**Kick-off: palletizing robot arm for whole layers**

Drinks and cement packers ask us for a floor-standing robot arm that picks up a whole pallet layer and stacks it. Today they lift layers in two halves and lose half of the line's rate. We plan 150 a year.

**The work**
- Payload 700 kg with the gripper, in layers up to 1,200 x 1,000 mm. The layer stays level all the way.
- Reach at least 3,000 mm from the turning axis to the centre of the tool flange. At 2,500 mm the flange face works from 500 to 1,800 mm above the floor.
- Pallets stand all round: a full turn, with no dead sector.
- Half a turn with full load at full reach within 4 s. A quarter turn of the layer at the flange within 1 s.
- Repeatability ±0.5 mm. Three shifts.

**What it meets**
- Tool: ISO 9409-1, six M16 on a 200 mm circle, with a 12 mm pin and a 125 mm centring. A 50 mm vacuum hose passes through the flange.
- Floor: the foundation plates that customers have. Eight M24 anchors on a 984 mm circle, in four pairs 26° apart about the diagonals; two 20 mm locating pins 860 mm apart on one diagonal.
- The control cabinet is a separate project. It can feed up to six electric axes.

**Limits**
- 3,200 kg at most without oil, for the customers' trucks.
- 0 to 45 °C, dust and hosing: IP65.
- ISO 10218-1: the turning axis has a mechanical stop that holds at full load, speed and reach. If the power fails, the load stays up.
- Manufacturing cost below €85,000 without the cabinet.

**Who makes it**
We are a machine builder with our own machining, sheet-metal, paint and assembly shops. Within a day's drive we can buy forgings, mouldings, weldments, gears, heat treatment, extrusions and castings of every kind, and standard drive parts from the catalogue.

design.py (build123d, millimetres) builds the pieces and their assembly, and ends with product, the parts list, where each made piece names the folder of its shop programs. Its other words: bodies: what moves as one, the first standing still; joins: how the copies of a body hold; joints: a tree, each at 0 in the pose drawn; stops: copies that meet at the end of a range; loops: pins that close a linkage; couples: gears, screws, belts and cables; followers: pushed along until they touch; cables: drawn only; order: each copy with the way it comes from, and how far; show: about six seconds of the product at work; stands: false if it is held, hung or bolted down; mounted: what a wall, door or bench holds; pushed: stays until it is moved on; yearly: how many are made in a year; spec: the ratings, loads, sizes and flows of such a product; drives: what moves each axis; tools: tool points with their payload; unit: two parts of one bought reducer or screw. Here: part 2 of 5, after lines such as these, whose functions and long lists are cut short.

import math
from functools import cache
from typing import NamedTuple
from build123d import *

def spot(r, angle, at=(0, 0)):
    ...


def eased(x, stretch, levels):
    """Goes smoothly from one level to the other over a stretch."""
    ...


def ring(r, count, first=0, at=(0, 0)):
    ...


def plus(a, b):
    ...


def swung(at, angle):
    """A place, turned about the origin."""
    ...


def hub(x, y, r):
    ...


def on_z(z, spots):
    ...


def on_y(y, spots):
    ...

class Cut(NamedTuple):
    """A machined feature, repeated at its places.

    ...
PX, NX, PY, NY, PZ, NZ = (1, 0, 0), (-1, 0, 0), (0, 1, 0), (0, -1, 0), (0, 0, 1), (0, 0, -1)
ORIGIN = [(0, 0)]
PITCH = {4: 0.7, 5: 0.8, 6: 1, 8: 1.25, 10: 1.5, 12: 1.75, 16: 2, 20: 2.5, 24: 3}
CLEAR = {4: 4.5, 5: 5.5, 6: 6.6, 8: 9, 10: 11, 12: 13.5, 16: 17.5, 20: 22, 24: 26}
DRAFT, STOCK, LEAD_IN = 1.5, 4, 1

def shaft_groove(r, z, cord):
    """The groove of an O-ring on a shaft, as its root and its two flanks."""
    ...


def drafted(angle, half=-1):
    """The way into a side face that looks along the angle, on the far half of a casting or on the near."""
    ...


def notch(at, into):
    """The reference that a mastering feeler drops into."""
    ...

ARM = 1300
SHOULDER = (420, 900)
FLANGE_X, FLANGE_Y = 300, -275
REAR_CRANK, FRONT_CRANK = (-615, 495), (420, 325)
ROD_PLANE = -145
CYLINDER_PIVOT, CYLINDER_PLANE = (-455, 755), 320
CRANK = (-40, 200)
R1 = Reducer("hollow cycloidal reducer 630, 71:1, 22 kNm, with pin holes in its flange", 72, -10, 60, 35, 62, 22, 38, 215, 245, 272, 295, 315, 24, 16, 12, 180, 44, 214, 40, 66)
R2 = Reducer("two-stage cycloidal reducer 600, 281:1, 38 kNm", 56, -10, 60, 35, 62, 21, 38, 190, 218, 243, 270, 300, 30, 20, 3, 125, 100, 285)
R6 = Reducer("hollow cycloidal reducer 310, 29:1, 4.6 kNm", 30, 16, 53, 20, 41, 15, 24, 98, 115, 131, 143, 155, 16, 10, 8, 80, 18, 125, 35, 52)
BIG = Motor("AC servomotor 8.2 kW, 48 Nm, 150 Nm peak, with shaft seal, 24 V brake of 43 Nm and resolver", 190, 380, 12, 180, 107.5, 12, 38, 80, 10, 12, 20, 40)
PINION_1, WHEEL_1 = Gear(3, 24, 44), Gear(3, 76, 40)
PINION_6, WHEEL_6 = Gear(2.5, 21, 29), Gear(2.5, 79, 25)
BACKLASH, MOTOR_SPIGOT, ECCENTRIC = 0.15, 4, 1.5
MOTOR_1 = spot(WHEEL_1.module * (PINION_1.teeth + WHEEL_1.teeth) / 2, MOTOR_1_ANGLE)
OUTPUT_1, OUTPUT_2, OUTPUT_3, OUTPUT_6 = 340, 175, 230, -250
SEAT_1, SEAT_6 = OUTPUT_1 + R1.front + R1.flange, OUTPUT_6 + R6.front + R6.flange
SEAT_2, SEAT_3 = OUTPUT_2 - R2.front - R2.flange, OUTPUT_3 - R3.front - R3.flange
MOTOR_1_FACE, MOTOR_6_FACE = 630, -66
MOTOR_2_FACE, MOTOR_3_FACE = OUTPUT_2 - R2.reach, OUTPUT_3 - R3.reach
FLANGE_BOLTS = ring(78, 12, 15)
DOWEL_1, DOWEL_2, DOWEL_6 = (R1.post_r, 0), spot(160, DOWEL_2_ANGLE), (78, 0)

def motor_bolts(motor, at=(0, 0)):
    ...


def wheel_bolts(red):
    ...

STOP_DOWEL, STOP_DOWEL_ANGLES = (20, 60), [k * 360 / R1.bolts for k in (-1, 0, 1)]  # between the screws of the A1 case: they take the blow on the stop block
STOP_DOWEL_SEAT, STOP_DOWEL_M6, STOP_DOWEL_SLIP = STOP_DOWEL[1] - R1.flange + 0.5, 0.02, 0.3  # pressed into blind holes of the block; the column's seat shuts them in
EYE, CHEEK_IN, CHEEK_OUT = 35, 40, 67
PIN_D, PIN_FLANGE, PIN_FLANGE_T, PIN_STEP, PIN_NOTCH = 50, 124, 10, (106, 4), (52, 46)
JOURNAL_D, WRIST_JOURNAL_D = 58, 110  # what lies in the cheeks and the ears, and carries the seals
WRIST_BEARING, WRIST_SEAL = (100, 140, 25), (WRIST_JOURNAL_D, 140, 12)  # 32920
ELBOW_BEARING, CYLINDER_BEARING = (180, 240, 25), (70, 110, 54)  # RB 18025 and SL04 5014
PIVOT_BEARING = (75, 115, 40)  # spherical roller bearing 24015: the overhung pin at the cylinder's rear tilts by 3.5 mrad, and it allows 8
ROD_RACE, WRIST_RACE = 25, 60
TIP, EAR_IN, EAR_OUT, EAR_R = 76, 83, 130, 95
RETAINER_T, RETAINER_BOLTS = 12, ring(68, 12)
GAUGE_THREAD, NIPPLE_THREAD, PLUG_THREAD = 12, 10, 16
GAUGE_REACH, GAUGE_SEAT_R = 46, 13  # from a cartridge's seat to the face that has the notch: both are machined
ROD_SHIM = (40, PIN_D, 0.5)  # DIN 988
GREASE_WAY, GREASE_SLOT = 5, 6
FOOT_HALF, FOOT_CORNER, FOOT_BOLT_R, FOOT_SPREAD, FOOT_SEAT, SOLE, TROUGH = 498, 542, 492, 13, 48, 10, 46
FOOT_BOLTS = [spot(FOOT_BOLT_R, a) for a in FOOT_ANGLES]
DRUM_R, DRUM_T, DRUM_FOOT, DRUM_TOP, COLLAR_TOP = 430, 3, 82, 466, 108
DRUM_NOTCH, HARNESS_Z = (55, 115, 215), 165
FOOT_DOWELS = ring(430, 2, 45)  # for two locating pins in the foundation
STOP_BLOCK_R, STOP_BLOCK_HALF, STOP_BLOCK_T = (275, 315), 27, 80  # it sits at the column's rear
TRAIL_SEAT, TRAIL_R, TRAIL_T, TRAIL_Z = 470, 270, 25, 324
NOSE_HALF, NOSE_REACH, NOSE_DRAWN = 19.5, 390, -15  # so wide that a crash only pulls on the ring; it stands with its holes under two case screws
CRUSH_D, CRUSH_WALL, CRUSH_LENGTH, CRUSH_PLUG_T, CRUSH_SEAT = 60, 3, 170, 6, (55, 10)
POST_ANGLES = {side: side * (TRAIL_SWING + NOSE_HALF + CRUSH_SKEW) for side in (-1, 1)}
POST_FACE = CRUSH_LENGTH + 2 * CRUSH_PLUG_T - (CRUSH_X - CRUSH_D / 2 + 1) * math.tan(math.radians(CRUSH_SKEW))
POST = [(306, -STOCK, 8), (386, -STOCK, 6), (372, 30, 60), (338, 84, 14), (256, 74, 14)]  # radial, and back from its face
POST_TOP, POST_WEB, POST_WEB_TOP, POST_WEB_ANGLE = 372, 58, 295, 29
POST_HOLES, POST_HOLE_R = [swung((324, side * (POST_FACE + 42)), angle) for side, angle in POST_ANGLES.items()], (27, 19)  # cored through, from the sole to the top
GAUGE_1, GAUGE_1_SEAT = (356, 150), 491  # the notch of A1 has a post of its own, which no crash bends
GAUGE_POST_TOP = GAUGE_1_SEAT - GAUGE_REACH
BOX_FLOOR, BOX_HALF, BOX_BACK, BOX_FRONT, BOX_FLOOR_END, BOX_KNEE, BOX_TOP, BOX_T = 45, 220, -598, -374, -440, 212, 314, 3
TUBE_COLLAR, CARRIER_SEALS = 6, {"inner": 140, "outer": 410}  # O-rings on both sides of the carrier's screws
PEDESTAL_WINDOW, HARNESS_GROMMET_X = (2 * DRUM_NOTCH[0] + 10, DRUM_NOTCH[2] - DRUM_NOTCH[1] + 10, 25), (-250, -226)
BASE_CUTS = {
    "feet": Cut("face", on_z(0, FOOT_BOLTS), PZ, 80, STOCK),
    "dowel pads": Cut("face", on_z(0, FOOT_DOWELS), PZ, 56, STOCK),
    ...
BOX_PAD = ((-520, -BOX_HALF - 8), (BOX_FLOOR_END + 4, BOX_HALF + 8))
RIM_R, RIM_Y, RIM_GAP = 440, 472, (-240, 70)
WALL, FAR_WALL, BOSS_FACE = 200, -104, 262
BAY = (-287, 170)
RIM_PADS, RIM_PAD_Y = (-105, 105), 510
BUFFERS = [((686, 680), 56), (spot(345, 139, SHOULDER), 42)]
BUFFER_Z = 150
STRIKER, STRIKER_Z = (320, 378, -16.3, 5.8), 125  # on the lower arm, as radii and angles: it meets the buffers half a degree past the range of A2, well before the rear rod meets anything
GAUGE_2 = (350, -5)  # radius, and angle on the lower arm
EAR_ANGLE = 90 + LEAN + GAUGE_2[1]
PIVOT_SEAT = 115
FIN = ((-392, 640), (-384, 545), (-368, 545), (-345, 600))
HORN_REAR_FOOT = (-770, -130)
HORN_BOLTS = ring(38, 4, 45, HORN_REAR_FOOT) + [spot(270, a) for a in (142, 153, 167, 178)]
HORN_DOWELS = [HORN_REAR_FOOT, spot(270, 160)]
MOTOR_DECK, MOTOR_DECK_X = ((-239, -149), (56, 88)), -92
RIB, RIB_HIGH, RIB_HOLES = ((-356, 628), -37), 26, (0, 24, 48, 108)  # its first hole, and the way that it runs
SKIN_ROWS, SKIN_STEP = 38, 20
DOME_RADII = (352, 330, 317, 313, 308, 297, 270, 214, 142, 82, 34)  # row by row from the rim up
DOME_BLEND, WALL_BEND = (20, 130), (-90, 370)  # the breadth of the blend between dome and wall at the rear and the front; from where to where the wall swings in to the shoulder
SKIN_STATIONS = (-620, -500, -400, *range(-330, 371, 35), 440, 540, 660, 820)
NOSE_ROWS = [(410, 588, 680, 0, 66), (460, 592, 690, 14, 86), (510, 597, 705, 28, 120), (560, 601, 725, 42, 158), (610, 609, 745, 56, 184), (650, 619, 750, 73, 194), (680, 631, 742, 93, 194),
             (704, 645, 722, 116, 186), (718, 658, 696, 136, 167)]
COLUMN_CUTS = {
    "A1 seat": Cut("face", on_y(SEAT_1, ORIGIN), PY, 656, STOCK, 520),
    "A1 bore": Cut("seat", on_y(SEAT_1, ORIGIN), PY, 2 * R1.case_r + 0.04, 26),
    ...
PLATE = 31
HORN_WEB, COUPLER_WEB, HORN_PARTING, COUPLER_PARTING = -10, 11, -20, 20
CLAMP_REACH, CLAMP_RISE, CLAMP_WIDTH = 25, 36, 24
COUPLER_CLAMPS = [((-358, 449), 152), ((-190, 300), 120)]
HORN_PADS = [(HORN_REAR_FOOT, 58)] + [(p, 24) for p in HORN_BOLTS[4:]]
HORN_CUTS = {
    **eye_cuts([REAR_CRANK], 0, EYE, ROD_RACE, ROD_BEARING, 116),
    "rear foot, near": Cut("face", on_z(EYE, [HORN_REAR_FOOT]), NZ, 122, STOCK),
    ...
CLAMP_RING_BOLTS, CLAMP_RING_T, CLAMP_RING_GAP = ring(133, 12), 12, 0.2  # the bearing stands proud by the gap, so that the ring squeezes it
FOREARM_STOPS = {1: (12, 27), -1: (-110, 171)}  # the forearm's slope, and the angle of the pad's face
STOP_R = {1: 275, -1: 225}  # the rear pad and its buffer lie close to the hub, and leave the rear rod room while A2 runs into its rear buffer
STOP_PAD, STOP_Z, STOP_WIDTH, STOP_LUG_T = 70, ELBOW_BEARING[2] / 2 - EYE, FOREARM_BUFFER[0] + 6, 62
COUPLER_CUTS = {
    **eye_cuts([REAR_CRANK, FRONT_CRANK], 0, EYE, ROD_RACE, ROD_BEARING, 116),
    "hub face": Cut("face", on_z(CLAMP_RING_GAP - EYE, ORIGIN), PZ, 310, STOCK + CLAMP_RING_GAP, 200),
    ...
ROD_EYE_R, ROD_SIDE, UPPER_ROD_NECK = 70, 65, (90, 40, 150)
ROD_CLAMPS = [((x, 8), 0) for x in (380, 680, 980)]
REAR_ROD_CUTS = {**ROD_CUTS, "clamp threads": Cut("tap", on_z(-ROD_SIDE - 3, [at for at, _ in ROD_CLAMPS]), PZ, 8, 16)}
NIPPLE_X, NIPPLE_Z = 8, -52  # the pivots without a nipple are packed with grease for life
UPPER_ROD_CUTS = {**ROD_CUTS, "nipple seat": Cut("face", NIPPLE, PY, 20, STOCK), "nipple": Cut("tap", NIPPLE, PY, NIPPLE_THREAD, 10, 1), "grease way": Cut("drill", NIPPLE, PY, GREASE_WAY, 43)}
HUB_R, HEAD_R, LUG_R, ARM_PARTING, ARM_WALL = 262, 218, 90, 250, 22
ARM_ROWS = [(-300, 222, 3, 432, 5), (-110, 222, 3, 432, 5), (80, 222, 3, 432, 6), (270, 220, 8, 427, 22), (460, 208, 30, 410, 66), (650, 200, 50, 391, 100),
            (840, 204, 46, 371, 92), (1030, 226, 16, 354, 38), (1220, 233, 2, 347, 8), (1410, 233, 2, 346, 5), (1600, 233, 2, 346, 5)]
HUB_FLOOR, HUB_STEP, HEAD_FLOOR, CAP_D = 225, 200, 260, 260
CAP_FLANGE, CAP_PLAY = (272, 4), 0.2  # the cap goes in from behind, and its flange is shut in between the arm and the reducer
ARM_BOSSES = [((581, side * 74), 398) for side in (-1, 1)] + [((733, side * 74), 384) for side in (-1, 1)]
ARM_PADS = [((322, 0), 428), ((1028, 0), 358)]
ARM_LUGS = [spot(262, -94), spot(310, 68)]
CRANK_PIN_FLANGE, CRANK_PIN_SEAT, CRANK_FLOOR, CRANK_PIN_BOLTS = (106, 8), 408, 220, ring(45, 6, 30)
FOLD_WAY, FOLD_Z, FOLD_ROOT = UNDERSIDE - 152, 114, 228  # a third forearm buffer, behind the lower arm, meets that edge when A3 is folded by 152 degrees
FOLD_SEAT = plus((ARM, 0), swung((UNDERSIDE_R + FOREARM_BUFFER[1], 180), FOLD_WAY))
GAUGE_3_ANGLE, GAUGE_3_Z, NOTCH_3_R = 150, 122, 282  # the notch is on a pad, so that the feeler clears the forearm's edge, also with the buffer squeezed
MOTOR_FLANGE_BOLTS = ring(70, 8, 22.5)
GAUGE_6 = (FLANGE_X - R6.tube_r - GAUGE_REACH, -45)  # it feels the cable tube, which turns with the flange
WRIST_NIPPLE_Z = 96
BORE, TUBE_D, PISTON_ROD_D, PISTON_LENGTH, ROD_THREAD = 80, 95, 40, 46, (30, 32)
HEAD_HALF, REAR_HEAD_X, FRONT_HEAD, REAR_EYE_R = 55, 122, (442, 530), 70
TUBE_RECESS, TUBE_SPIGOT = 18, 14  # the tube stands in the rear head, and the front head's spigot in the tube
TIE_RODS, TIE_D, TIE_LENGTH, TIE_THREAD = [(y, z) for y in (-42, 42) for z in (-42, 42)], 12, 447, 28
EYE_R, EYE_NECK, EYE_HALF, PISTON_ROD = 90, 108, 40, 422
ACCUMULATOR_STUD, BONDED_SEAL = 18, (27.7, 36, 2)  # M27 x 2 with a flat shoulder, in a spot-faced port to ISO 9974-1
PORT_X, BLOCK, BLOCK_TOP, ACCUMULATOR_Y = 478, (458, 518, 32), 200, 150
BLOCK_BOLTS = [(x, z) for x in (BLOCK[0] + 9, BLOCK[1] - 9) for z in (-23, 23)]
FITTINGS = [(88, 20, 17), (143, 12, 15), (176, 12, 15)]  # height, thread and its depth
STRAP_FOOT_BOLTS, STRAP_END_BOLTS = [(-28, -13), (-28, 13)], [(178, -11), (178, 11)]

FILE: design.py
BLOCK_CUTS = {
    "riser": Cut("bore", [(PORT_X, HEAD_HALF, 0)], PY, 12, 124),
    "seal recess": Cut("bore", [(PORT_X, HEAD_HALF, 0)], PY, 20.5, 1.9),
    "screw holes, below": Cut("drill", on_y(HEAD_HALF, BLOCK_BOLTS), PY, CLEAR[8], 75),
    "screw holes, above": Cut("drill", on_y(BLOCK_TOP, BLOCK_BOLTS), NY, CLEAR[8], 75),
    "port face": Cut("bore", [(BLOCK[0], ACCUMULATOR_Y, 0)], PX, 52, BONDED_SEAL[2]),
    "accumulator port": Cut("tap", [(BLOCK[0] + BONDED_SEAL[2], ACCUMULATOR_Y, 0)], PX, 27, ACCUMULATOR_STUD + 2, 2),
    "strap threads": Cut("tap", [(BLOCK[1], *p) for p in STRAP_END_BOLTS], NX, 8, 15),
    **{f"fitting {k + 1}": Cut("tap", [(PORT_X + 6, y, BLOCK[2])], NZ, d, depth, 1.5) for k, (y, d, depth) in enumerate(FITTINGS)},
    "fittings' oil ways": Cut("bore", [(PORT_X + 6, y, BLOCK[2]) for y, *_ in FITTINGS], NZ, 8, BLOCK[2]),
}

# ---- Turned pieces: half sections as (radius, z), with a chamfer as a third number
ROD_PIN_R, JOURNAL_R, WRIST_PIN_R, EYE_PIN_R, PIVOT_PIN_R = (d / 2 - 0.01 for d in (PIN_D, JOURNAL_D, WRIST_BEARING[0], CYLINDER_BEARING[0], PIVOT_BEARING[0]))  # ground
PIN_END = -50  # from the rod's middle plane
ROD_PIN = [(0, PIN_FLANGE_T), (PIN_STEP[0] / 2, PIN_FLANGE_T, 1.5), (PIN_STEP[0] / 2, PIN_STEP[1]), (PIN_FLANGE / 2, PIN_STEP[1], 1), (PIN_FLANGE / 2, 0, 0.5), (JOURNAL_R, 0),
           (JOURNAL_R, ROD_RACE - CHEEK_OUT, 1), (ROD_PIN_R, ROD_RACE - CHEEK_OUT), (ROD_PIN_R, PIN_END - CHEEK_OUT, 2), (0, PIN_END - CHEEK_OUT)]
ROD_PIN_THREAD = Cut("tap", on_z(PIN_END - CHEEK_OUT, ORIGIN), PZ, 10, 21)
ROD_PIN_SLOT = [(0, 22, z - CHEEK_OUT) for z in (0, PIN_END - 4)]  # leads the grease in between the bearings
END_COVER = (24, 7)
SLEEVE_FLOOR, SLEEVE_FLOOR_T, SLEEVE_LENGTH = ROD_SHIM[2] - PIN_END - ROD_RACE, 8, 47
ROD_SLEEVE = [(0, SLEEVE_FLOOR), (PIN_D / 2 + 0.02, SLEEVE_FLOOR), (PIN_D / 2 + 0.02, 0, 0.5), (JOURNAL_R, 0, 1), (JOURNAL_R, SLEEVE_LENGTH, 1),
              (END_COVER[0] / 2, SLEEVE_LENGTH, 0.3), (END_COVER[0] / 2, SLEEVE_FLOOR + SLEEVE_FLOOR_T), (0, SLEEVE_FLOOR + SLEEVE_FLOOR_T)]
ROD_SLEEVE_GROOVE = (JOURNAL_R - 1, -NIPPLE_Z - ROD_RACE - 5, -NIPPLE_Z - ROD_RACE + 3)
ROD_SLEEVE_HOLES = [Cut("drill", on_z(SLEEVE_FLOOR + SLEEVE_FLOOR_T, ORIGIN), NZ, CLEAR[10], SLEEVE_FLOOR_T + 1), Cut("drill", [(0, JOURNAL_R - 1, SLEEVE_FLOOR - 2)], NY, 3, 4)]
WRIST_COLLAR, LOCK_NUT, WRIST_PIN_END = (122, 5), (95, 125, 17), -EAR_OUT - 20
WRIST_PIN = [(35, EAR_OUT + 7, 1), (47.5, EAR_OUT + 7, 0.5), (47.5, EAR_OUT + WRIST_COLLAR[1]), (WRIST_COLLAR[0] / 2, EAR_OUT + WRIST_COLLAR[1], 0.5), (WRIST_COLLAR[0] / 2, EAR_OUT, 0.5), (WRIST_PIN_R, EAR_OUT),
             (WRIST_PIN_R, 5 - EAR_OUT, 1), (LOCK_NUT[0] / 2, 5 - EAR_OUT), (LOCK_NUT[0] / 2, WRIST_PIN_END, 1.5), (35, WRIST_PIN_END, 1)]
WRIST_PIN_GROOVES = [(WRIST_PIN_R - 1, z - 3, z + 3) for z in (WRIST_NIPPLE_Z, 0, -WRIST_NIPPLE_Z)] + [(LOCK_NUT[0] / 2 - 1.5, 1 - EAR_OUT, 5 - EAR_OUT)]  # three for grease, and the thread's relief
WRIST_PIN_SLOT = [(0, -48, side * (WRIST_NIPPLE_Z - 1)) for side in (1, -1)]
COLLAR_NIP, COLLAR_DOWEL = 0.2, spot(55, 15)  # the retainer's recess is shallower than the collar, so that its screws clamp that to the ear; a dowel keys the two
WRIST_PIN_HOLES = [Cut("tap", on_z(EAR_OUT + 7, ring(41.5, 6, 15)), NZ, 6, 12), Cut("ream", on_z(EAR_OUT + WRIST_COLLAR[1], [COLLAR_DOWEL]), NZ, 4, WRIST_COLLAR[1] + 1)]


def sleeve(bore, d, length, edge=0.5):
    return [(bore / 2, length, edge), (d / 2, length, edge), (d / 2, 0, edge), (bore / 2, 0, edge)]


SLEEVE_GRIP = 0.06  # the sleeves are pressed into the ears, which closes their bores onto the pin
WRIST_SLEEVE = sleeve(WRIST_BEARING[0], WRIST_JOURNAL_D + SLEEVE_GRIP, EAR_OUT - WRIST_RACE, 1)
WRIST_SLEEVE_GROOVE = (WRIST_JOURNAL_D / 2 - 1, WRIST_NIPPLE_Z - WRIST_RACE - 3, WRIST_NIPPLE_Z - WRIST_RACE + 3)
WRIST_SLEEVE_HOLE = Cut("drill", [(0, WRIST_SLEEVE_GROOVE[0], WRIST_NIPPLE_Z - WRIST_RACE)], NY, 4, 5)
SPACER_HALF, SPACER_RIB = WRIST_RACE - WRIST_BEARING[2], (64, 8)  # the rib keeps it near the middle until the pin picks it up
WRIST_SPACER = [(50.25, SPACER_HALF, 1.5), (55.5, SPACER_HALF, 0.5), (55.5, SPACER_RIB[1]), (*SPACER_RIB, 1), (SPACER_RIB[0], -SPACER_RIB[1], 1), (55.5, -SPACER_RIB[1]), (55.5, -SPACER_HALF, 0.5),
                (50.25, -SPACER_HALF, 1.5)]
WRIST_SPACER_HOLE = Cut("drill", [(0, SPACER_RIB[0], 0)], NY, GREASE_WAY, 16)
HALF_RACE, HALF_PIVOT = CYLINDER_BEARING[2] / 2, PIVOT_BEARING[2] / 2
CYLINDER_SPACER = sleeve(CYLINDER_BEARING[0] + 0.1, 82, CYLINDER_PLANE - BOSS_FACE - HALF_RACE)
PIVOT_SPACER = sleeve(PIVOT_BEARING[0] + 0.1, 82, CYLINDER_PLANE - BOSS_FACE - HALF_PIVOT)
RETAINER_RECESS = WRIST_COLLAR[1] - COLLAR_NIP
RETAINER = [(47.6, RETAINER_T, 0.5), (86, RETAINER_T, 1), (86, 0, 1), (WRIST_COLLAR[0] / 2 + 0.1, 0, 0.5), (WRIST_COLLAR[0] / 2 + 0.1, RETAINER_RECESS), (47.6, RETAINER_RECESS, 0.5)]
RETAINER_DOWEL = Cut("ream", on_z(RETAINER_RECESS, [COLLAR_DOWEL]), PZ, 4, 4.5)
CLAMP_RING = sleeve(224, 288, CLAMP_RING_T, 1)
FLANGE_T = ROD_PLANE - EYE - MOTOR_3_FACE
INPUT_SEAL, FLANGE_SPIGOT, FLANGE_GROOVE = (60, 80, 10), 12, shaft_groove(50, -9, 2.5)
MOTOR_FLANGE = [(35, FLANGE_T - 5, 1), (BIG.spigot / 2 + 0.02, FLANGE_T - 5), (BIG.spigot / 2 + 0.02, FLANGE_T, 1), (137, FLANGE_T, 1), (137, 25, 1), (98, 25), (98, 0, 1),
                (49.98, 0), (49.98, -FLANGE_SPIGOT, 1), (INPUT_SEAL[1] / 2, -FLANGE_SPIGOT, 1), (INPUT_SEAL[1] / 2, INPUT_SEAL[2] - FLANGE_SPIGOT), (35, INPUT_SEAL[2] - FLANGE_SPIGOT)]
CAP_T, CAP_BACK, CAP_DISH = 18, 6, 11
ELBOW_CAP = [(0, CAP_DISH), (90, CAP_DISH), (116, CAP_T - 4), (120, CAP_T), (CAP_D / 2 - 0.1, CAP_T, 1), (CAP_D / 2 - 0.1, CAP_FLANGE[1]), (CAP_FLANGE[0] / 2, CAP_FLANGE[1], 0.5), (CAP_FLANGE[0] / 2, 0, 0.5),
             (120, 0, 1), (120, CAP_BACK), (0, CAP_BACK)]
CAP_GROOVE = shaft_groove(CAP_D / 2, 9, 3)
CAP_VENT, VENT_PATCH = Cut("drill", on_z(CAP_BACK, [(-108, 0)]), PZ, 2, CAP_T - CAP_BACK), (19, 0.4)  # the room behind the cap breathes through a membrane on its back
TOOL_T = OUTPUT_6 - FLANGE_Y
TOOL_RELIEF = (110, 2)  # its back stands clear of the reducer's case from this radius on
TOOL_FLANGE = [(30, TOOL_T - 6, 1), (62.5, TOOL_T - 6), (62.5, TOOL_T, 1), (116, TOOL_T, 1), (116, TOOL_RELIEF[1], 1), TOOL_RELIEF, (TOOL_RELIEF[0], 0, 0.5),
               (43.02, 0, 0.5), (43.02, TUBE_COLLAR), (30, TUBE_COLLAR, 1)]  # ISO 9409-1-200
TUBE_DOWEL = (39, 0)
TOOL_HOLES = {
    "tube dowel": Cut("ream", on_z(TUBE_COLLAR, [TUBE_DOWEL]), PZ, 4, 8),
    "carrier screws": Cut("drill", on_z(TOOL_T, FLANGE_BOLTS), NZ, CLEAR[10], TOOL_T + 1),
    "counterbores": Cut("bore", on_z(TOOL_T, FLANGE_BOLTS), NZ, 18, 11),
    "tool threads": Cut("tap", on_z(TOOL_T, ring(100, 6, 30)), NZ, 16, TOOL_T + 4),
    "tool dowel": Cut("ream", on_z(TOOL_T, [(100, 0)]), NZ, 12, TOOL_T + 1),
    "carrier dowel": Cut("ream", on_z(TOOL_T, [DOWEL_6]), NZ, 10, TOOL_T + 1),
}
FLANGE_CLAMP = ((122, 12), 90)
MOTOR_FLANGE_HOLES = {
    "hub screws": Cut("drill", on_z(FLANGE_T - 5, MOTOR_FLANGE_BOLTS), NZ, CLEAR[12], FLANGE_T - 4),
    "counterbores": Cut("bore", on_z(FLANGE_T - 5, MOTOR_FLANGE_BOLTS), NZ, 20, 15),
    "motor threads": Cut("tap", on_z(FLANGE_T, motor_bolts(BIG)), NZ, BIG.bolt, 21),
    "clamp thread": Cut("tap", on_z(FLANGE_T, FLANGE_CLAMP[:1]), NZ, 8, 13),
}


CRUSH_BORE_R, CRUSH_SEAT_R = CRUSH_D / 2 - CRUSH_WALL, CRUSH_SEAT[0] / 2
CRUSH_TUBE = [(CRUSH_SEAT_R, CRUSH_LENGTH, 0.5), (CRUSH_D / 2, CRUSH_LENGTH, 0.3), (CRUSH_D / 2, 0, 0.3), (CRUSH_SEAT_R, 0, 0.5), (CRUSH_SEAT_R, CRUSH_SEAT[1] + 1), (CRUSH_BORE_R, CRUSH_SEAT[1] + 1),
              (CRUSH_BORE_R, CRUSH_LENGTH - CRUSH_SEAT[1] - 1), (CRUSH_SEAT_R, CRUSH_LENGTH - CRUSH_SEAT[1] - 1)]
CRUSH_GROOVE = (CRUSH_D / 2 - 0.5, CRUSH_LENGTH - 26, CRUSH_LENGTH - 22)  # the first fold starts here
CRUSH_PLUG_LENGTH = CRUSH_PLUG_T + CRUSH_SEAT[1]
CRUSH_PLUG = [(CLEAR[12] / 2, CRUSH_PLUG_LENGTH), (CRUSH_SEAT_R + 0.03, CRUSH_PLUG_LENGTH, 1), (CRUSH_SEAT_R + 0.03, CRUSH_PLUG_T), (CRUSH_D / 2, CRUSH_PLUG_T, 0.3), (CRUSH_D / 2, 0, 1), (CLEAR[12] / 2, 0)]


def cable_tube(red, collar_r, length):
    return [(red.tube_r - 5, length, 1), (red.tube_r - 0.02, length, 1), (red.tube_r - 0.02, 0), (collar_r, 0, 0.5), (collar_r, -TUBE_COLLAR, 0.5), (red.tube_r - 5, -TUBE_COLLAR, 1)]


TUBE_1 = cable_tube(R1, 55, MOTOR_1_FACE - OUTPUT_1 + 15)
TUBE_6 = cable_tube(R6, 43, GAUGE_6[1] - OUTPUT_6 + 10)
TUBE_6_HOLES = [Cut("ream", on_z(-TUBE_COLLAR, [TUBE_DOWEL]), PZ, 4, TUBE_COLLAR + 1), notch((-R6.tube_r, 0, GAUGE_6[1] - OUTPUT_6), PX)]
LINER_BORE, LINER_LENGTH = 62, 363  # keeps the twisting cables off the A1 tube and the base
TUBE_LINER = [(LINER_BORE / 2, 8, 4), (44, 8, 2), (44, 0, 0.5), (R1.tube_r - 5.2, 0), (R1.tube_r - 5.2, -LINER_LENGTH, 0.5), (LINER_BORE / 2, -LINER_LENGTH, 2)]
TUBE_GROOVES = {red: shaft_groove(red.tube_r, 10, 2.5) for red in (R1, R6)}


def tip_r(gear):
    return gear.module * (gear.teeth / 2 + 1)


PINION_RELIEF = 2  # the hub stands back from the motor's face, and only a collar bears on the shaft's shoulder


def pinion_blank(gear, motor):
    length, hub, collar = motor.shaft_length + 1 - MOTOR_SPIGOT, tip_r(gear) - 3 * gear.module, motor.shaft / 2 + 2
    return [(motor.shaft / 2, length, 0.3), (collar, length), (collar, length - PINION_RELIEF), (hub, length - PINION_RELIEF, 1), (hub, gear.width), (tip_r(gear), gear.width), (tip_r(gear), 0),
            (motor.shaft / 2, 0, 0.5)]


def wheel_blank(gear, red):
    return [(red.tube_r + 3, gear.width, 1), (tip_r(gear), gear.width), (tip_r(gear), 0), (red.input_r + 0.02, 0, 0.5), (red.input_r + 0.02, WHEEL_PILOT[red]), (red.tube_r + 3, WHEEL_PILOT[red], 0.5)]


WHEEL_PILOT = {R1: 4, R6: 3}
WHEEL_HOLES = {red: {"screws": Cut("drill", on_z(gear.width, wheel_bolts(red)), NZ, CLEAR[m], gear.width), "counterbores": Cut("bore", on_z(gear.width, wheel_bolts(red)), NZ, d, m + 1)}
               for red, gear, m, d in ((R1, WHEEL_1, 8, 15), (R6, WHEEL_6, 6, 11))}
TUBE_LENGTH = FRONT_HEAD[0] + TUBE_SPIGOT - REAR_HEAD_X + TUBE_RECESS
SEAL_RAMP = (1.5, 4)  # rise and length of the lead-ins that seals pass
CYLINDER_TUBE = [(BORE / 2, TUBE_LENGTH - SEAL_RAMP[1]), (BORE / 2 + SEAL_RAMP[0], TUBE_LENGTH), (TUBE_D / 2, TUBE_LENGTH, 0.5), (TUBE_D / 2, 0, 0.5), (BORE / 2 + SEAL_RAMP[0], 0), (BORE / 2, SEAL_RAMP[1])]
TIE_ROD = [(0, 0), (TIE_D / 2, 0, 1), (TIE_D / 2, TIE_LENGTH, 1), (0, TIE_LENGTH)]
PISTON, PISTON_FLOOR = sleeve(ROD_THREAD[0], BORE - 1, PISTON_LENGTH, 1), 8  # the thread is blind, so that no oil passes along it
PISTON_GROOVES = [(r, (PISTON_LENGTH - width) / 2, (PISTON_LENGTH + width) / 2) for r, width in ((38, 35.1), (30, 22.4))]  # compact seal 80 x 60 with its guide rings
PISTON_HOLES = Cut("drill", on_z(0, ring(23, 2)), PZ, 8, 7)  # for a pin spanner
ROD_NECK_R, ROD_NECK_Z = PISTON_ROD_D / 2 - SEAL_RAMP[0], PISTON_ROD - 28
ROD_FLATS = (32, PISTON_ROD - 24, PISTON_ROD - 4)  # across, from and to
PISTON_ROD_SECTION = [(0, PISTON_ROD + ROD_THREAD[1]), (ROD_THREAD[0] / 2, PISTON_ROD + ROD_THREAD[1], 1.5), (ROD_THREAD[0] / 2, PISTON_ROD), (ROD_NECK_R, PISTON_ROD, 0.5), (ROD_NECK_R, ROD_NECK_Z),
                      (PISTON_ROD_D / 2 - 0.02, ROD_NECK_Z - SEAL_RAMP[1]), (PISTON_ROD_D / 2 - 0.02, 0, 1), (ROD_THREAD[0] / 2, 0), (ROD_THREAD[0] / 2, -ROD_THREAD[1], 1.5), (0, -ROD_THREAD[1])]
THREAD_RELIEF, ROD_SHOULDERS = (13.5, 2, 3.5), ((0, -1), (PISTON_ROD, 1))  # root, rounding and floor, with a ramp of 30 degrees
CRANK_PIN_SECTION = [(0, CRANK_PIN_FLANGE[1]), (CRANK_PIN_FLANGE[0] / 2, CRANK_PIN_FLANGE[1], 1), (CRANK_PIN_FLANGE[0] / 2, 0, 0.5), (EYE_PIN_R, 0), (EYE_PIN_R, -179), (EYE_PIN_R - 7, -186), (0, -186)]  # its cone picks up the spacers
CRANK_PIN_GREASE = [Cut("tap", on_z(CRANK_PIN_FLANGE[1], ORIGIN), NZ, NIPPLE_THREAD, 10, 1), Cut("drill", on_z(CRANK_PIN_FLANGE[1], ORIGIN), NZ, 8, CRANK_PIN_SEAT - CYLINDER_PLANE + 11),
                    Cut("drill", [(EYE_PIN_R, 0, CYLINDER_PLANE - CRANK_PIN_SEAT)], NX, GREASE_WAY, EYE_PIN_R)]

PIVOT_PIN_END = BOSS_FACE - PIVOT_SEAT + 5 - CYLINDER_PLANE - HALF_PIVOT
PIVOT_PIN = [(CLEAR[16] / 2, 17, 0.5), (14, 17), (14, 28, 0.5), (56, 28, 1), (56, 12, 0.5), (41, 12), (41, 0, 0.5), (PIVOT_PIN_R, 0), (PIVOT_PIN_R, PIVOT_PIN_END, 1), (CLEAR[16] / 2, PIVOT_PIN_END, 0.5)]
# A guide ring on the pin's head keeps the barrel from rolling over on its spherical bearing; its play lets the pin tilt
GUIDE_STRIP, GUIDE_PLAY, GUIDE_Z = (1.5, 5.6), 0.35, 17
PIVOT_PIN_GROOVE = (PIVOT_BEARING[1] / 2 - GUIDE_PLAY - GUIDE_STRIP[0], GUIDE_Z, GUIDE_Z + GUIDE_STRIP[1])


# ---- Ways of drawing
def outline(*nodes):
    """A face, counter-clockwise through corners (x, y, rounding) and round hubs."""
    spots = [Vector(n[0], n[1]) for n in nodes]
    radii = [n[2] if len(n) == 4 else 0 for n in nodes]
    runs = []
    for k in range(len(nodes)):
        j = (k + 1) % len(nodes)
        span = spots[j] - spots[k]
        way = span.normalized().rotate(Axis.Z, -math.degrees(math.asin((radii[j] - radii[k]) / span.length)))
        out = Vector(way.Y, -way.X)
        runs.append([spots[k] + out * radii[k], spots[j] + out * radii[j], way])
    for k, node in enumerate(nodes):
        if len(node) == 3:
            back = node[2] * math.tan(math.radians(runs[k - 1][2].get_angle(runs[k][2])) / 2)
            runs[k - 1][1] -= runs[k - 1][2] * back
            runs[k][0] += runs[k][2] * back
    edges = []
    for k, (start, end, way) in enumerate(runs):
        assert (end - start).dot(way) > 0, f"no room for the rounding after {nodes[k]}"
        if (start - runs[k - 1][1]).length > 1e-6:
            edges.append(Edge.make_tangent_arc(runs[k - 1][1], runs[k - 1][2], start))
        edges.append(Edge.make_line(start, end))
    return Face(Wire(edges))


def oblong(at, length, width, r, angle=0):
    corners = [(x * length / 2, y * width / 2, r) for x, y in ((-1, -1), (1, -1), (1, 1), (-1, 1))]
    return Pos(*at) * Rot(0, 0, angle) * outline(*corners)


def fair(poles):
    """A smooth curve that follows its poles from the first to the last."""
    spans = len(poles) - 3
    return Edge.make_bspline(poles, [0] * 3 + list(range(spans + 1)) + [spans] * 3, 3)


def full_oval(at, length, width):
    """A curve between an ellipse and a rounded rectangle, with a small flat at its lower end."""
    half = [(-1, 0.2), (-1, 0.45), (-0.93, 0.97), (0, 1.015), (0.97, 0.97)]
    poles = [(at[0] + x * length / 2, at[1] + y * width / 2) for x, y in [*half, (1.015, 0), *[(x, -y) for x, y in half[::-1]]]]
    return Wire([fair(poles), Edge.make_line(poles[-1], poles[0])])


def slab(face, z0, mid, z1, edge=0, draft=DRAFT):
    """The face at the level mid, drawn with draft down to z0 and up to z1, where its edges are rounded."""
    ends = [z for z in (z0, z1) if z != mid]
    with BuildPart() as part:
        for z in ends:
            level = Pos(0, 0, mid) * face
            extrude(level if (z > mid) == (level.normal_at().Z > 0) else -level, abs(z - mid), taper=draft)
        if edge:
            fillet([e for e in part.edges() if any(abs((e @ t).Z - z) < 0.01 for z in ends for t in (0.5,))], edge)
    return part.part


def prism(face, z0, z1):
    return slab(face, z0, z0, z1, draft=0)


def flat_between(corner, opposite, z0, z1):
    """A milled flat, with the cutter's corners."""
    (x0, y0), (x1, y1) = corner, opposite
    return prism(oblong(((x0 + x1) / 2, (y0 + y1) / 2), abs(x1 - x0), abs(y1 - y0), 10), z0, z1)


def chamfered(section):
    points = []
    for k, (r, z, *edge) in enumerate(section):
        for other in (section[k - 1], section[(k + 1) % len(section)]) if edge else [None]:
            share = edge[0] / math.dist(other[:2], (r, z)) if edge else 0
            points.append((r + (other[0] - r) * share, z + (other[1] - z) * share) if edge else (r, z))
    return points


def turned(section, at=(0, 0)):
    """A half section (radius, z, chamfer) revolved about z."""
    with BuildPart() as part:
        with BuildSketch(Plane.XZ):
            with BuildLine():
                Polyline(*chamfered(section), close=True)
            make_face()
        revolve(axis=Axis.Z)
    return Pos(*at) * part.part


def domed(*corners, at=(0, 0)):
    """A half section (radius, z, rounding) revolved about z."""
    with BuildPart() as part:
        revolve(Plane.XZ * outline(*corners), Axis.Z)
    return Pos(*at) * part.part


def band(r0, r1, z0, z1, at=(0, 0)):
    return turned([(r0, z0), (r1, z0), (r1, z1), (r0, z1)], at)


def boss(at, r, top, root, edge=0):
    """A drafted round boss of radius r at the level top."""
    return domed((0, root, 0), (r + abs(top - root) / 30, root, 0), (r, top, edge), (0, top, 0), at=at)


def loop_lug(screw, root):
    """A lug on the far side, with a holder of the wrist's service loop on its rear face"""
    x, y, z = screw
    slope = (root - z) * math.tan(math.radians(DRAFT))
    return slab(oblong((x + 14, y), 28 + 2 * slope, 30 + 2 * slope, 4), z - CLAMP_REACH - 14, root, root)


def cast_hole(at, r, z0, mid, z1):
    return turned([(0, z0), (r + (mid - z0) / 35, z0), (r, mid), (r + (z1 - mid) / 35, z1), (0, z1)], at)


def crowned(rows, half, wall=0):
    """A loft along x between two crowned sides."""
    sections = []
    for x, z0, crown0, z1, crown1, *middle in rows:
        y, z0, z1 = sum(middle), z0 + wall, z1 - wall
        a, b, c, d = (x, y - half, z1 - crown1), (x, y + half, z1 - crown1), (x, y + half, min(z0 + crown0, z1 - crown1 - 2)), (x, y - half, min(z0 + crown0, z1 - crown1 - 2))
        sections.append(Wire([Edge.make_three_point_arc(a, (x, y, z1), b), Edge.make_line(b, c), Edge.make_three_point_arc(c, (x, y, z0), d), Edge.make_line(d, a)]))
    return Solid.make_loft(sections)


def link(side_view, rows, parting, edge, wall=0):
    """A link's flowing body: its side view with draft, between crowned sides, all edges rounded. With a wall it is the hollow, whose edges are bevelled."""
    with BuildPart() as part:
        add(slab(side_view, min(r[1] for r in rows) - 20, parting, max(r[3] for r in rows) + 20))
        add(crowned(rows, 315, wall), mode=Mode.INTERSECT)
        (chamfer if wall else fillet)([e for f in part.faces() if abs(f.normal_at().Z) > 0.7 for e in f.edges()], edge)
    return part.part


def pitch_of(cut):
    return cut.other or PITCH[cut.d]


def taken_by(cut):
    """What a machined feature takes away, at each of its places."""
    if cut.kind == "flank":
        return [Plane(p, x_dir=cut.up, z_dir=-Vector(cut.into)) * prism(oblong((0, 0), cut.other, cut.d, 0), 0, cut.depth + 2) for p in cut.places]
    r, deep = cut.d / 2, cut.depth + (2 * pitch_of(cut) if cut.kind == "tap" else 0)
    tool = turned({
        "face": [(cut.other / 2, 0), (r, 0), (r, deep + 1), (cut.other / 2, deep + 1)],
        "seat": [(0, -deep), (r, -deep), (r, -LEAD_IN), (r + LEAD_IN, 0), (r + LEAD_IN, STOCK), (0, STOCK)],
        "spigot": [(r, -deep), (cut.other / 2, -deep), (cut.other / 2, STOCK), (r - LEAD_IN, STOCK), (r - LEAD_IN, 0), (r, -LEAD_IN)],
        "bore": [(0, -deep), (r, -deep), (r, 0), (0, 0)],
        "groove": [(r, -deep), (r + STOCK, -deep), (r + STOCK, 0), (r, 0)],
        "notch": [(0, -deep), (1, -deep), (1, 1 - r), (r + 0.5, 0.5), (0, 0.5)],
    }.get(cut.kind, [(0, -deep), (r, -deep), (r, 2), (0, 2)]))
    return [Plane(p, z_dir=-Vector(cut.into)) * tool for p in cut.places]


def machine(*cuts):
    """Takes machined features from the part that is being built."""
    add([tool for cut in cuts for tool in taken_by(cut)], mode=Mode.SUBTRACT)


def machined(blank, cuts):
    with BuildPart() as part:
        add(blank)
        machine(*cuts.values())
    return part.part


def strip(path, t):
    """The section of a bent strip. The path (x, y, inner radius) is its right-hand face."""
    points, left = [Vector(x, y) for x, y, _ in path], []
    ways = [(b - a).normalized() for a, b in zip(points, points[1:])]
    right = []
    for p, (*_, r), a, b in zip(points, path, [ways[0], *ways], [*ways, ways[-1]]):
        turn = a.cross(b).Z
        across = (a + b).normalized().rotate(Axis.Z, 90) * (t / math.cos(math.radians(a.get_angle(b)) / 2))
        right.append((p.X, p.Y, r + t * (turn > 1e-9)))
        left.append((p.X + across.X, p.Y + across.Y, r + t * (turn < -1e-9)))
    return outline(*right, *left[::-1])


UPRIGHT = Rot(-90, 0, 0)  # stands a piece that is drawn about z upright in the side view
ALONG_X = Rot(0, 90, 0)


# ---- Base
@cache
def base_shape():
    foot = outline(*[corner for k in range(4) for corner in ((*spot(FOOT_HALF, 90 * k), 700), (*spot(FOOT_CORNER, 90 * k + 31), 230), (*spot(FOOT_CORNER, 90 * k + 59), 230))])
    with BuildPart() as part:
        add(slab(foot, SOLE, SOLE, 120))
        add(domed((0, 0, 0), (620, 0, 0), (620, 10, 0), (DRUM_R, DRUM_FOOT + 3, 0), (0, 110, 0)), mode=Mode.INTERSECT)
        fillet([e for e in part.edges() if (e @ 0.5).Z > 30 and math.hypot((e @ 0.5).X, (e @ 0.5).Y) > 480 and abs((e % 0.5).Z) < 0.5], 14)
        add(boss((0, 0), DRUM_R, COLLAR_TOP, 60))
        add(turned([(0, TROUGH), (396, TROUGH, 8), (402, 130), (0, 130)]), mode=Mode.SUBTRACT)
        add(turned([(0, 20), (310, 20), (310, TROUGH), (268, TROUGH + 4, 18), (240, OUTPUT_1 + 5 + STOCK), (0, OUTPUT_1 + 5 + STOCK)]))  # pedestal
        for k in range(4):
            a, b = (spot(FOOT_BOLT_R, 45 + 90 * k + side * FOOT_SPREAD) for side in (-1, 1))
            pocket = outline(hub(*a, 52), hub(*spot(600, 45 + 90 * k), 60), hub(*b, 52), (*spot(454, 45 + 90 * k), 300))
            add(slab(pocket, FOOT_SEAT + 3, 100, 100, 6, 14), mode=Mode.SUBTRACT)
        add([boss(at, 34, -STOCK, SOLE + 2) for at in FOOT_BOLTS] + [boss(at, 24, -STOCK, SOLE + 2) for at in FOOT_DOWELS])
        for side, angle in POST_ANGLES.items():  # the posts of the crush tubes, each with a web to the pedestal
            post = outline(*[(*swung((x, side * (POST_FACE + y)), angle), r) for x, y, r in POST[::side]])
            web = oblong(spot(290, angle + side * POST_WEB_ANGLE), 130, POST_WEB, 10, angle + side * POST_WEB_ANGLE)
            for face, top in ((post, POST_TOP), (web, POST_WEB_TOP)):
                add(slab(face, TROUGH - 6, top, top, draft=-1.2))
        add(slab(oblong(spot(*GAUGE_1), 32, 32, 8, GAUGE_1[1]), TROUGH - 6, GAUGE_POST_TOP + STOCK, GAUGE_POST_TOP + STOCK, draft=-1.2))
    return part.part


@cache
def base_core():  # the pedestal's hollow, and the way in for the harness
    with BuildPart() as part:
        add(turned([(0, -60), (238, -60), (241, SOLE), (216, 288, 14), (37, 288, 5), (35, 400), (0, 400)]))
        add(Plane.YZ * prism(oblong((0, HARNESS_Z), *PEDESTAL_WINDOW), -300, -150))
    return part.part


def post_cores():
    foot, top = POST_HOLE_R
    return [turned([(0, -40), (foot - 1.5, -40), (foot, SOLE), (top, POST_TOP), (top - 1.5, POST_TOP + 40), (0, POST_TOP + 40)], at) for at in POST_HOLES]


def make_base():
    with BuildPart() as part:
        add(base_shape())
        add([base_core(), *post_cores()], mode=Mode.SUBTRACT)
        machine(*BASE_CUTS.values())
        add(flat_between(*BOX_PAD, BOX_FLOOR, 100), mode=Mode.SUBTRACT)
    return part.part


def trailing_stop_face():
    with BuildSketch() as sketch:
        Circle(TRAIL_R)
        add(outline((*spot(TRAIL_R - 15, -NOSE_HALF), 0), (*spot(NOSE_REACH, -NOSE_HALF), 5), (*spot(NOSE_REACH, NOSE_HALF), 5), (*spot(TRAIL_R - 15, NOSE_HALF), 0)))
        Circle(TRAIL_SEAT / 2 + 0.5, mode=Mode.SUBTRACT)
        with Locations(*[spot(R1.bolt_r, side * 180 / R1.bolts) for side in (-1, 1)]):
            Circle(14, mode=Mode.SUBTRACT)
    return sketch.sketch.face()


def make_trailing_stop():
    with BuildPart() as part:
        extrude(trailing_stop_face(), TRAIL_T)
    return part.part


STOP_BLOCK_HOLES = {
    "screws": Cut("drill", on_z(STOP_BLOCK_T, [spot(R1.bolt_r, k * 180 / R1.bolts) for k in (-3, -1, 1, 3)]), NZ, CLEAR[R1.bolt], STOP_BLOCK_T + 1),
    "dowels": Cut("ream", on_z(STOP_BLOCK_T, [spot(R1.bolt_r, a) for a in STOP_DOWEL_ANGLES]), NZ, STOP_DOWEL[0], STOP_DOWEL_SEAT + 0.5),
}


def stop_block_face():
    with BuildSketch() as sketch:
        Circle(STOP_BLOCK_R[1])
        Circle(STOP_BLOCK_R[0], mode=Mode.SUBTRACT)
        Polygon((0, 0), spot(400, -STOP_BLOCK_HALF), spot(400, STOP_BLOCK_HALF), align=None, mode=Mode.INTERSECT)
    return sketch.sketch.face()


def make_stop_block():
    with BuildPart() as part:
        extrude(stop_block_face(), STOP_BLOCK_T)
        machine(*STOP_BLOCK_HOLES.values())
    return part.part


# ---- Column
def column_skin():
    """What lies behind the near side, where dome, wall and shoulder are one surface."""
    sections = []
    for k in range(SKIN_ROWS):
        y, r, poles = RIM_Y + k * SKIN_STEP, DOME_RADII[k] if k < len(DOME_RADII) else 0, []
        for x in SKIN_STATIONS:
            dome = math.sqrt(r * r - x * x) if abs(x) < 0.85 * r else 1.9 * r - 1.61 * abs(x)
            wall, blend = eased(x, WALL_BEND, (WALL, SEAT_2 - 2)), eased(x, (-RIM_R / 2, RIM_R / 2), DOME_BLEND)
            poles.append((x, y, max(dome, wall) + max(blend - abs(dome - wall), 0) ** 2 / (4 * blend)))
        sections.append(Wire([fair(poles), *Wire.make_polygon([poles[-1], (poles[-1][0], y, 2 * FAR_WALL), (poles[0][0], y, 2 * FAR_WALL), poles[0]], close=False).edges()]))
    return Solid.make_loft(sections)


def column_dome():
    return UPRIGHT * domed((0, SEAT_1 - STOCK, 0), (322, SEAT_1 - STOCK, 0), (324, RIM_Y - 8, 0), (329, RIM_Y - 3, 0), (RIM_R - 2, RIM_Y + 1, 0), (RIM_R, RIM_Y + 3, 0), (RIM_R, RIM_Y + 17, 7), (309, 497, 10), (294, 570, 50), (196, 620, 60), (0, 624, 0))


def column_rib():
    """It runs down the rear edge of the wall into the rim, with a fillet toward the wall."""
    (x, y), angle = RIB
    section = outline((-29, 0, 0), (58, 0, 0), (58, WALL - 3, 0), (34, WALL + 1, 14), (27, WALL + RIB_HIGH, 8), (-23, WALL + RIB_HIGH, 8))
    with BuildPart() as part:
        add(Pos(x, y) * Rot(0, 0, angle) * Plane.YZ.location * prism(section, -142, 260))
        add(prism(oblong((0, RIM_Y - 90), 900, 200, 0), -10, 300), mode=Mode.SUBTRACT)
    return part.part


@cache
def column_nose():
    """A horn that sweeps from under the shoulder out to the buffer."""
    at, angle = BUFFERS[0]
    with BuildPart() as part:
        add(Solid.make_loft([Plane.YZ.offset(x) * full_oval(((y0 + y1) / 2, (z0 + z1) / 2), y1 - y0, z1 - z0) for x, y0, y1, z0, z1 in NOSE_ROWS]))
        split(bisect_by=Plane((*at, BUFFER_Z), z_dir=drafted(angle, 1)), keep=Keep.TOP)
    return part.part


def rim_gap(spare=0):
    """The rim is left open at the rear."""
    return UPRIGHT * (band(336 - spare, RIM_R + 20, 450, 505) & prism(outline((-500, -RIM_GAP[1] - spare, 0), (0, -RIM_GAP[1] - spare, 0), (0, spare - RIM_GAP[0], 0), (-500, spare - RIM_GAP[0], 0)), 440, 510))


def column_drum():
    return turned([(0, FAR_WALL - 1), (293, FAR_WALL - 1), (297, FAR_WALL + 3), (300, 0), (297, SEAT_2 + STOCK), (0, SEAT_2 + STOCK)], SHOULDER)


@cache
def column_shape():
    side_view = outline(hub(*CYLINDER_PIVOT, 72), (-203, RIM_Y + 6, 0), (285, RIM_Y + 6, 0), (470, 612, 60), hub(*SHOULDER, 290), (-50, 925, 500))
    with BuildPart() as part:
        add(slab(side_view, FAR_WALL, 0, 380))
        add(column_skin(), mode=Mode.INTERSECT)
        fillet([e for f in part.faces() if abs(f.normal_at().Z) > 0.5 for e in f.edges() if (e @ 0.5).Y > RIM_Y + 20], 16)
        at, angle = BUFFERS[1]
        add([column_dome() - rim_gap(), column_drum(), column_rib(), column_nose(), boss(CYLINDER_PIVOT, 58, BOSS_FACE + STOCK, 150),
             slab(oblong(spot(BUFFER_Z * math.tan(math.radians(DRAFT)) - 85, angle, at), 170, 88, 14, angle), 0, 0, 184, 6), slab(outline(*[(*at, 6) for at in FIN]), 0, 0, 105),
             *[slab(oblong((x, RIM_PAD_Y - 14), 82, 44, 13), -418, 0, 418, draft=1.2) for x in RIM_PADS]])
        pads = [((0, 0), 136), (HORN_REAR_FOOT, 62), *[(p, 21) for p in HORN_BOLTS[4:] + HORN_DOWELS[1:]], *[(p, 17) for p in ring(205, 2, 90)]]
        add([*[boss(plus(SHOULDER, at), r, MOTOR_2_FACE - STOCK, -85) for at, r in pads], slab(oblong((MOTOR_DECK_X, 597), 320, 86, 12), -160, 0, 0),
             slab(oblong(spot(GAUGE_2[0] - 18, EAR_ANGLE, SHOULDER), 84, 44, 12, EAR_ANGLE), 0, 0, STRIKER_Z - 5)])  # pads, the motor's deck and the ear of the A2 gauge
        add([turned([(0, SEAT_2 + STOCK), (304, SEAT_2 + STOCK), (308, 230), (0, 230)], SHOULDER), boss(CYLINDER_PIVOT, 29, BOSS_FACE - PIVOT_SEAT + STOCK, BOSS_FACE + 10, 6)], mode=Mode.SUBTRACT)
    return part.part


@cache
def column_cores():
    """The gear room of A1, the motor bay with the hollow under the shoulder and the room behind the gauge's ear, and the gear room of A2"""
    floor = MOTOR_1_FACE + STOCK
    with BuildPart() as gears:
        add(UPRIGHT * turned([(0, 400), (268, 400), (268, 458), (276, 462), (272, 545, 12), (196, 598), (0, 598)]))
        add(UPRIGHT * band(0, 44, 590, floor))
        add(UPRIGHT * band(0, BIG.spigot / 2 - STOCK, 590, floor, MOTOR_1))
    with BuildPart() as bay:
        add(prism(outline((-468, 1250, 0), (-468, 710, 30), (-266, 560, 20), (354, 560, 20), (420, 608, 0), (420, 1250, 0)), -150, 230))
        add(UPRIGHT * prism(outline((-620, 26 - WALL, 0), (-15, 26 - WALL, 420), (285, 28 - SEAT_2, 300), (820, 28 - SEAT_2, 0), (820, 52, 0), (-620, 52, 0)), 400, 1300), mode=Mode.INTERSECT)
        add([column_dome(), UPRIGHT * prism(oblong((MOTOR_DECK_X, 40), 308, 270, 14), 550, floor)], mode=Mode.SUBTRACT)
        add(prism(outline((BAY[0], floor, 25), (BAY[1], floor, 20), (BAY[1], 1250, 0), (BAY[0], 1250, 0)), -260, 0))
        add([column_drum(), band(0, 332, 44, 300, SHOULDER), band(0, 58, 92, 300, CYLINDER_PIVOT)], mode=Mode.SUBTRACT)
        add(prism(oblong(spot(GAUGE_2[0] + 27, EAR_ANGLE, SHOULDER), 90, 90, 10, EAR_ANGLE), 0, STRIKER_Z - GAUGE_REACH - STOCK))
    r = R2.case_r - STOCK
    shoulder = turned([(0, -190), (BIG.spigot / 2 - 6, -190), (BIG.spigot / 2 - STOCK, -80), (r + 6, -80, 13), (r + 6, 50), (r, 56), (r, SEAT_2 + STOCK), (r - 2, 150), (0, 150)], SHOULDER)
    return gears.part, bay.part, shoulder


def make_column():
    with BuildPart() as part:
        add(column_shape())
        add([*column_cores(), UPRIGHT * flat_between(*[(x, -z) for x, z in MOTOR_DECK], MOTOR_1_FACE, MOTOR_1_FACE + STOCK + 1)], mode=Mode.SUBTRACT)
        machine(*COLUMN_CUTS.values())
    return part.part


# ---- Rod horn and coupler
def eye_blanks(spots, mid, parting):
    """Bosses and cast holes for the bearings of the rod ends."""
    for at in spots:
        add([boss(at, 52, mid + side * (EYE + STOCK), parting) for side in (-1, 1)])
        add(cast_hole(at, 31.5, mid - 45, parting, mid + 45), mode=Mode.SUBTRACT)


@cache
def horn_casting():
    parting = HORN_PARTING
    with BuildPart() as part:
        add(slab(outline(hub(*REAR_CRANK, 86), (-768, 110, 1500), hub(*HORN_REAR_FOOT, 68), (-680, -198, 25), (-672, -45, 40), (-310, -45, 40), hub(*HORN_BOLTS[7], 45), hub(*HORN_BOLTS[4], 45),
                         (-420, 285, 500)), -PLATE, parting, PLATE, 7))
        add(slab(outline((-690, 384, 20), (-726, 110, 1000), (-730, -10, 30), (-678, -50, 20), (-678, -150, 20), (-322, -150, 20), (-312, 60, 60), (-270, 185, 20), (-430, 255, 300), (-535, 396, 20), (-618, 366, 100)),
                 HORN_WEB, 40, 40, 7, 9), mode=Mode.SUBTRACT)
        window = outline(hub(-620, 332, 20), (-634, 175, 350), (-555, 30, 40), (-400, 50, 30), (-540, 185, 450))
        add(slab(window, -60, -60, parting, draft=2), mode=Mode.SUBTRACT)
        add(slab(window, parting, 20, 20, draft=2), mode=Mode.SUBTRACT)
        eye_blanks([REAR_CRANK], 0, parting)
        for at, r in HORN_PADS:
            add([boss(at, r, side * (EYE + STOCK), parting) for side in (-1, 1)])
    return part.part


def make_rod_horn():
    return machined(horn_casting(), HORN_CUTS)


@cache
def coupler_casting():
    parting = COUPLER_PARTING
    step = [(-204, 34, 0), (-172, 29, 10)]  # the edge steps in at the rear pad, and lets the buffer pass
    with BuildPart() as part:
        add(slab(outline(hub(0, 0, 172), (215, 160, 150), hub(*FRONT_CRANK, 66), (300, 398, 300), (-290, 570, 1700), hub(*REAR_CRANK, 68), (-596, 402, 120), (-305, 258, 600), *step), -PLATE, parting, PLATE, 8))
        add(slab(outline((-530, 522, 20), (-530, 405, 20), (-295, 288, 600), (-135, 140, 20), (0, 205, 170), (150, 128, 20), (335, 290, 20), (290, 368, 20), (-285, 535, 1200)), -40, -40, COUPLER_WEB, 8, 3), mode=Mode.SUBTRACT)
        add(slab(outline(hub(160, 310, 32), hub(225, 275, 30)), parting, parting, PLATE + 12, 6, 10))
        add(boss((-100, 412), 24, PLATE + 3, parting, 2))
        for side, (_, angle) in FOREARM_STOPS.items():  # the pads that the forearm's buffers strike
            add(slab(oblong(swung((STOP_R[side], side * STOP_PAD / 2), angle), STOP_WIDTH, STOP_PAD, 5, angle), STOP_Z - STOP_WIDTH / 2, parting, parting))
        add([boss(at, 16, -PLATE, parting, 3) for at, _ in COUPLER_CLAMPS])
        add(boss((0, 0), 150, -EYE - STOCK, parting))
        add(cast_hole((0, 0), 110, -45, parting, 45), mode=Mode.SUBTRACT)
        eye_blanks([REAR_CRANK, FRONT_CRANK], 0, parting)
    return part.part


def make_coupler():
    return machined(coupler_casting(), COUPLER_CUTS)


# ---- Rods
def drafted_sides(half):
    """What lies between two sides that draw from the rod's middle plane."""
    return UPRIGHT * slab(outline((-200, -half, 0), (ARM + 200, -half, 0), (ARM + 200, half, 0), (-200, half, 0)), -90, 0, 90, draft=1.2)


def rod_shape(half, waist, slot, *necks):
    """A rod that is forked at both ends: half is half its height, waist half its width, slot the depth of its forks."""
    over, gap, edge = ROD_EYE_R + 20, CHEEK_IN, [*necks, (300, half, 1500)]
    edge += [(ARM - x, y, r) for x, y, r in edge[::-1]]
    flank = [(110, ROD_SIDE, 160), (290, waist, 300), (ARM - 290, waist, 300), (ARM - 110, ROD_SIDE, 160)] if waist < ROD_SIDE else []
    with BuildPart() as part:
        add(prism(outline(hub(0, 0, ROD_EYE_R), *[(x, -y, r) for x, y, r in edge], hub(ARM, 0, ROD_EYE_R), *edge[::-1]), -100, 100))
        plan = outline((-over, -ROD_SIDE, 0), *[(x, -z, r) for x, z, r in flank], (ARM + over, -ROD_SIDE, 0), (ARM + over, ROD_SIDE, 0), *flank[::-1], (-over, ROD_SIDE, 0))
        add(UPRIGHT * slab(plan, -over, 0, over, draft=1.2), mode=Mode.INTERSECT)
        fillet([e for e in part.edges() if abs((e @ 0.5).Y) > 15 and abs((e % 0.5).Z) < 0.5 and abs((e % 0.5).Y) < 0.99 and abs((e @ 0.5).Y) > 0.8 * min(half, 70) and e.geom_type != GeomType.LINE or
                abs((e @ 0.5).Y) > 15 and abs((e % 0.5).X) > 0.8], 7)
        for x, way in ((0, 1), (ARM, -1)):
            fork = Pos(x, 0) * Rot(0, 0, 90 - 90 * way) * outline((-2 * over, -gap - 2, 0), (slot, -gap - 2, gap), (slot, gap + 2, gap), (-2 * over, gap + 2, 0))
            add(UPRIGHT * slab(fork, -over, -over, 0, draft=1.2), mode=Mode.SUBTRACT)
            add(UPRIGHT * slab(fork, 0, over, over, draft=1.2), mode=Mode.SUBTRACT)
            add(boss((x, 0), 61, CHEEK_OUT + 5, 55) & drafted_sides(CHEEK_OUT + 3.5))
    return part.part


@cache
def rear_rod_casting():
    with BuildPart() as part:
        add(rod_shape(27, ROD_SIDE, 290))
        for side in (UPRIGHT, Rot(90, 0, 0)):
            add(side * slab(oblong((ARM / 2, 0), 660, 88, 40), 13, 45, 45, 7, 8), mode=Mode.SUBTRACT)
        add([slab(oblong((x, 0), 30, 70, 6), 55, 55, ROD_SIDE + 5, draft=3) & drafted_sides(ROD_SIDE + 3) for x in (150, ARM - 150)])  # clamping pads
        add([boss(at, 14, -ROD_SIDE - 3, -55) for at, _ in ROD_CLAMPS])
    return part.part


def make_rear_rod():
    return machined(rear_rod_casting(), REAR_ROD_CUTS)


@cache
def upper_rod_casting():
    return rod_shape(29, 27, 165, UPPER_ROD_NECK)


def make_upper_rod():
    return machined(upper_rod_casting(), UPPER_ROD_CUTS)


# ---- Lower arm
@cache
def lower_arm_shape():
    with BuildPart() as part:
        add(link(outline(hub(0, 0, HUB_R + 4), (712, -150, 2800), hub(ARM, 0, HEAD_R + 2), (786, 160, 2600), hub(*CRANK, LUG_R + 4), (-205, 205, 330)), ARM_ROWS, ARM_PARTING, 13))
        add(turned([(0, OUTPUT_2 - 6 - STOCK), (204, OUTPUT_2 - 6 - STOCK), (208, 200, 7), (240, 230), (0, 230)]))
        add(boss((ARM, 0), 194, OUTPUT_3 - 5 - STOCK, 240))
        add(domed((0, HEAD_FLOOR + STOCK, 0), (180, HEAD_FLOOR + STOCK, 0), (183, HEAD_FLOOR + STOCK + 3, 0), (195, 338, 12), (210, 352, 0), (210, 370, 0), (0, 370, 0), at=(ARM, 0)), mode=Mode.SUBTRACT)
        add(cast_hole((ARM, 0), CAP_D / 2 - STOCK - 1, 210, ARM_PARTING, 280), mode=Mode.SUBTRACT)
        add([boss(at, 15, top, top - 18, 4) for at, top in ARM_BOSSES])
        for at, top in ARM_PADS:
            add(slab(oblong(at, 44, 136, 5), top - 20, top - 20, top, 1.5))
            add([boss(plus(at, (0, y)), 8, top + 3, top - 3, 2) for y in (-17, 17)])
        add(slab(outline(hub(*ARM_LUGS[0], 36), hub(*spot(200, -94), 50)), 216, ARM_PARTING, 262, 5))
        add(slab(outline(hub(*ARM_LUGS[1], 42), hub(*spot(200, 68), 50)), 222, ARM_PARTING, 256, 3))
        inner, outer, front, rear = STRIKER
        add(slab(outline(*[(*spot(r, a), 10) for r, a in ((inner, front), (outer, front), (outer, rear), (inner, rear))]), STRIKER_Z - STOCK, 230, 230))
        slope = (FOLD_ROOT - FOLD_Z) * math.tan(math.radians(DRAFT))
        lug = oblong(spot(STOP_PAD / 2, FOLD_WAY, FOLD_SEAT), STOP_PAD + 2 * slope, STOP_WIDTH + 2 * slope, 8, FOLD_WAY)
        add(slab(lug, FOLD_Z - STOP_WIDTH / 2, FOLD_ROOT, FOLD_ROOT))  # carries the elbow's buffer
        add(slab(oblong(spot(NOTCH_3_R + GAUGE_REACH - 16, GAUGE_3_ANGLE, (ARM, 0)), 42 + STOCK, 36, 8, GAUGE_3_ANGLE), GAUGE_3_Z - GAUGE_SEAT_R + 1, 242, 242))  # carries the A3 gauge
    return part.part
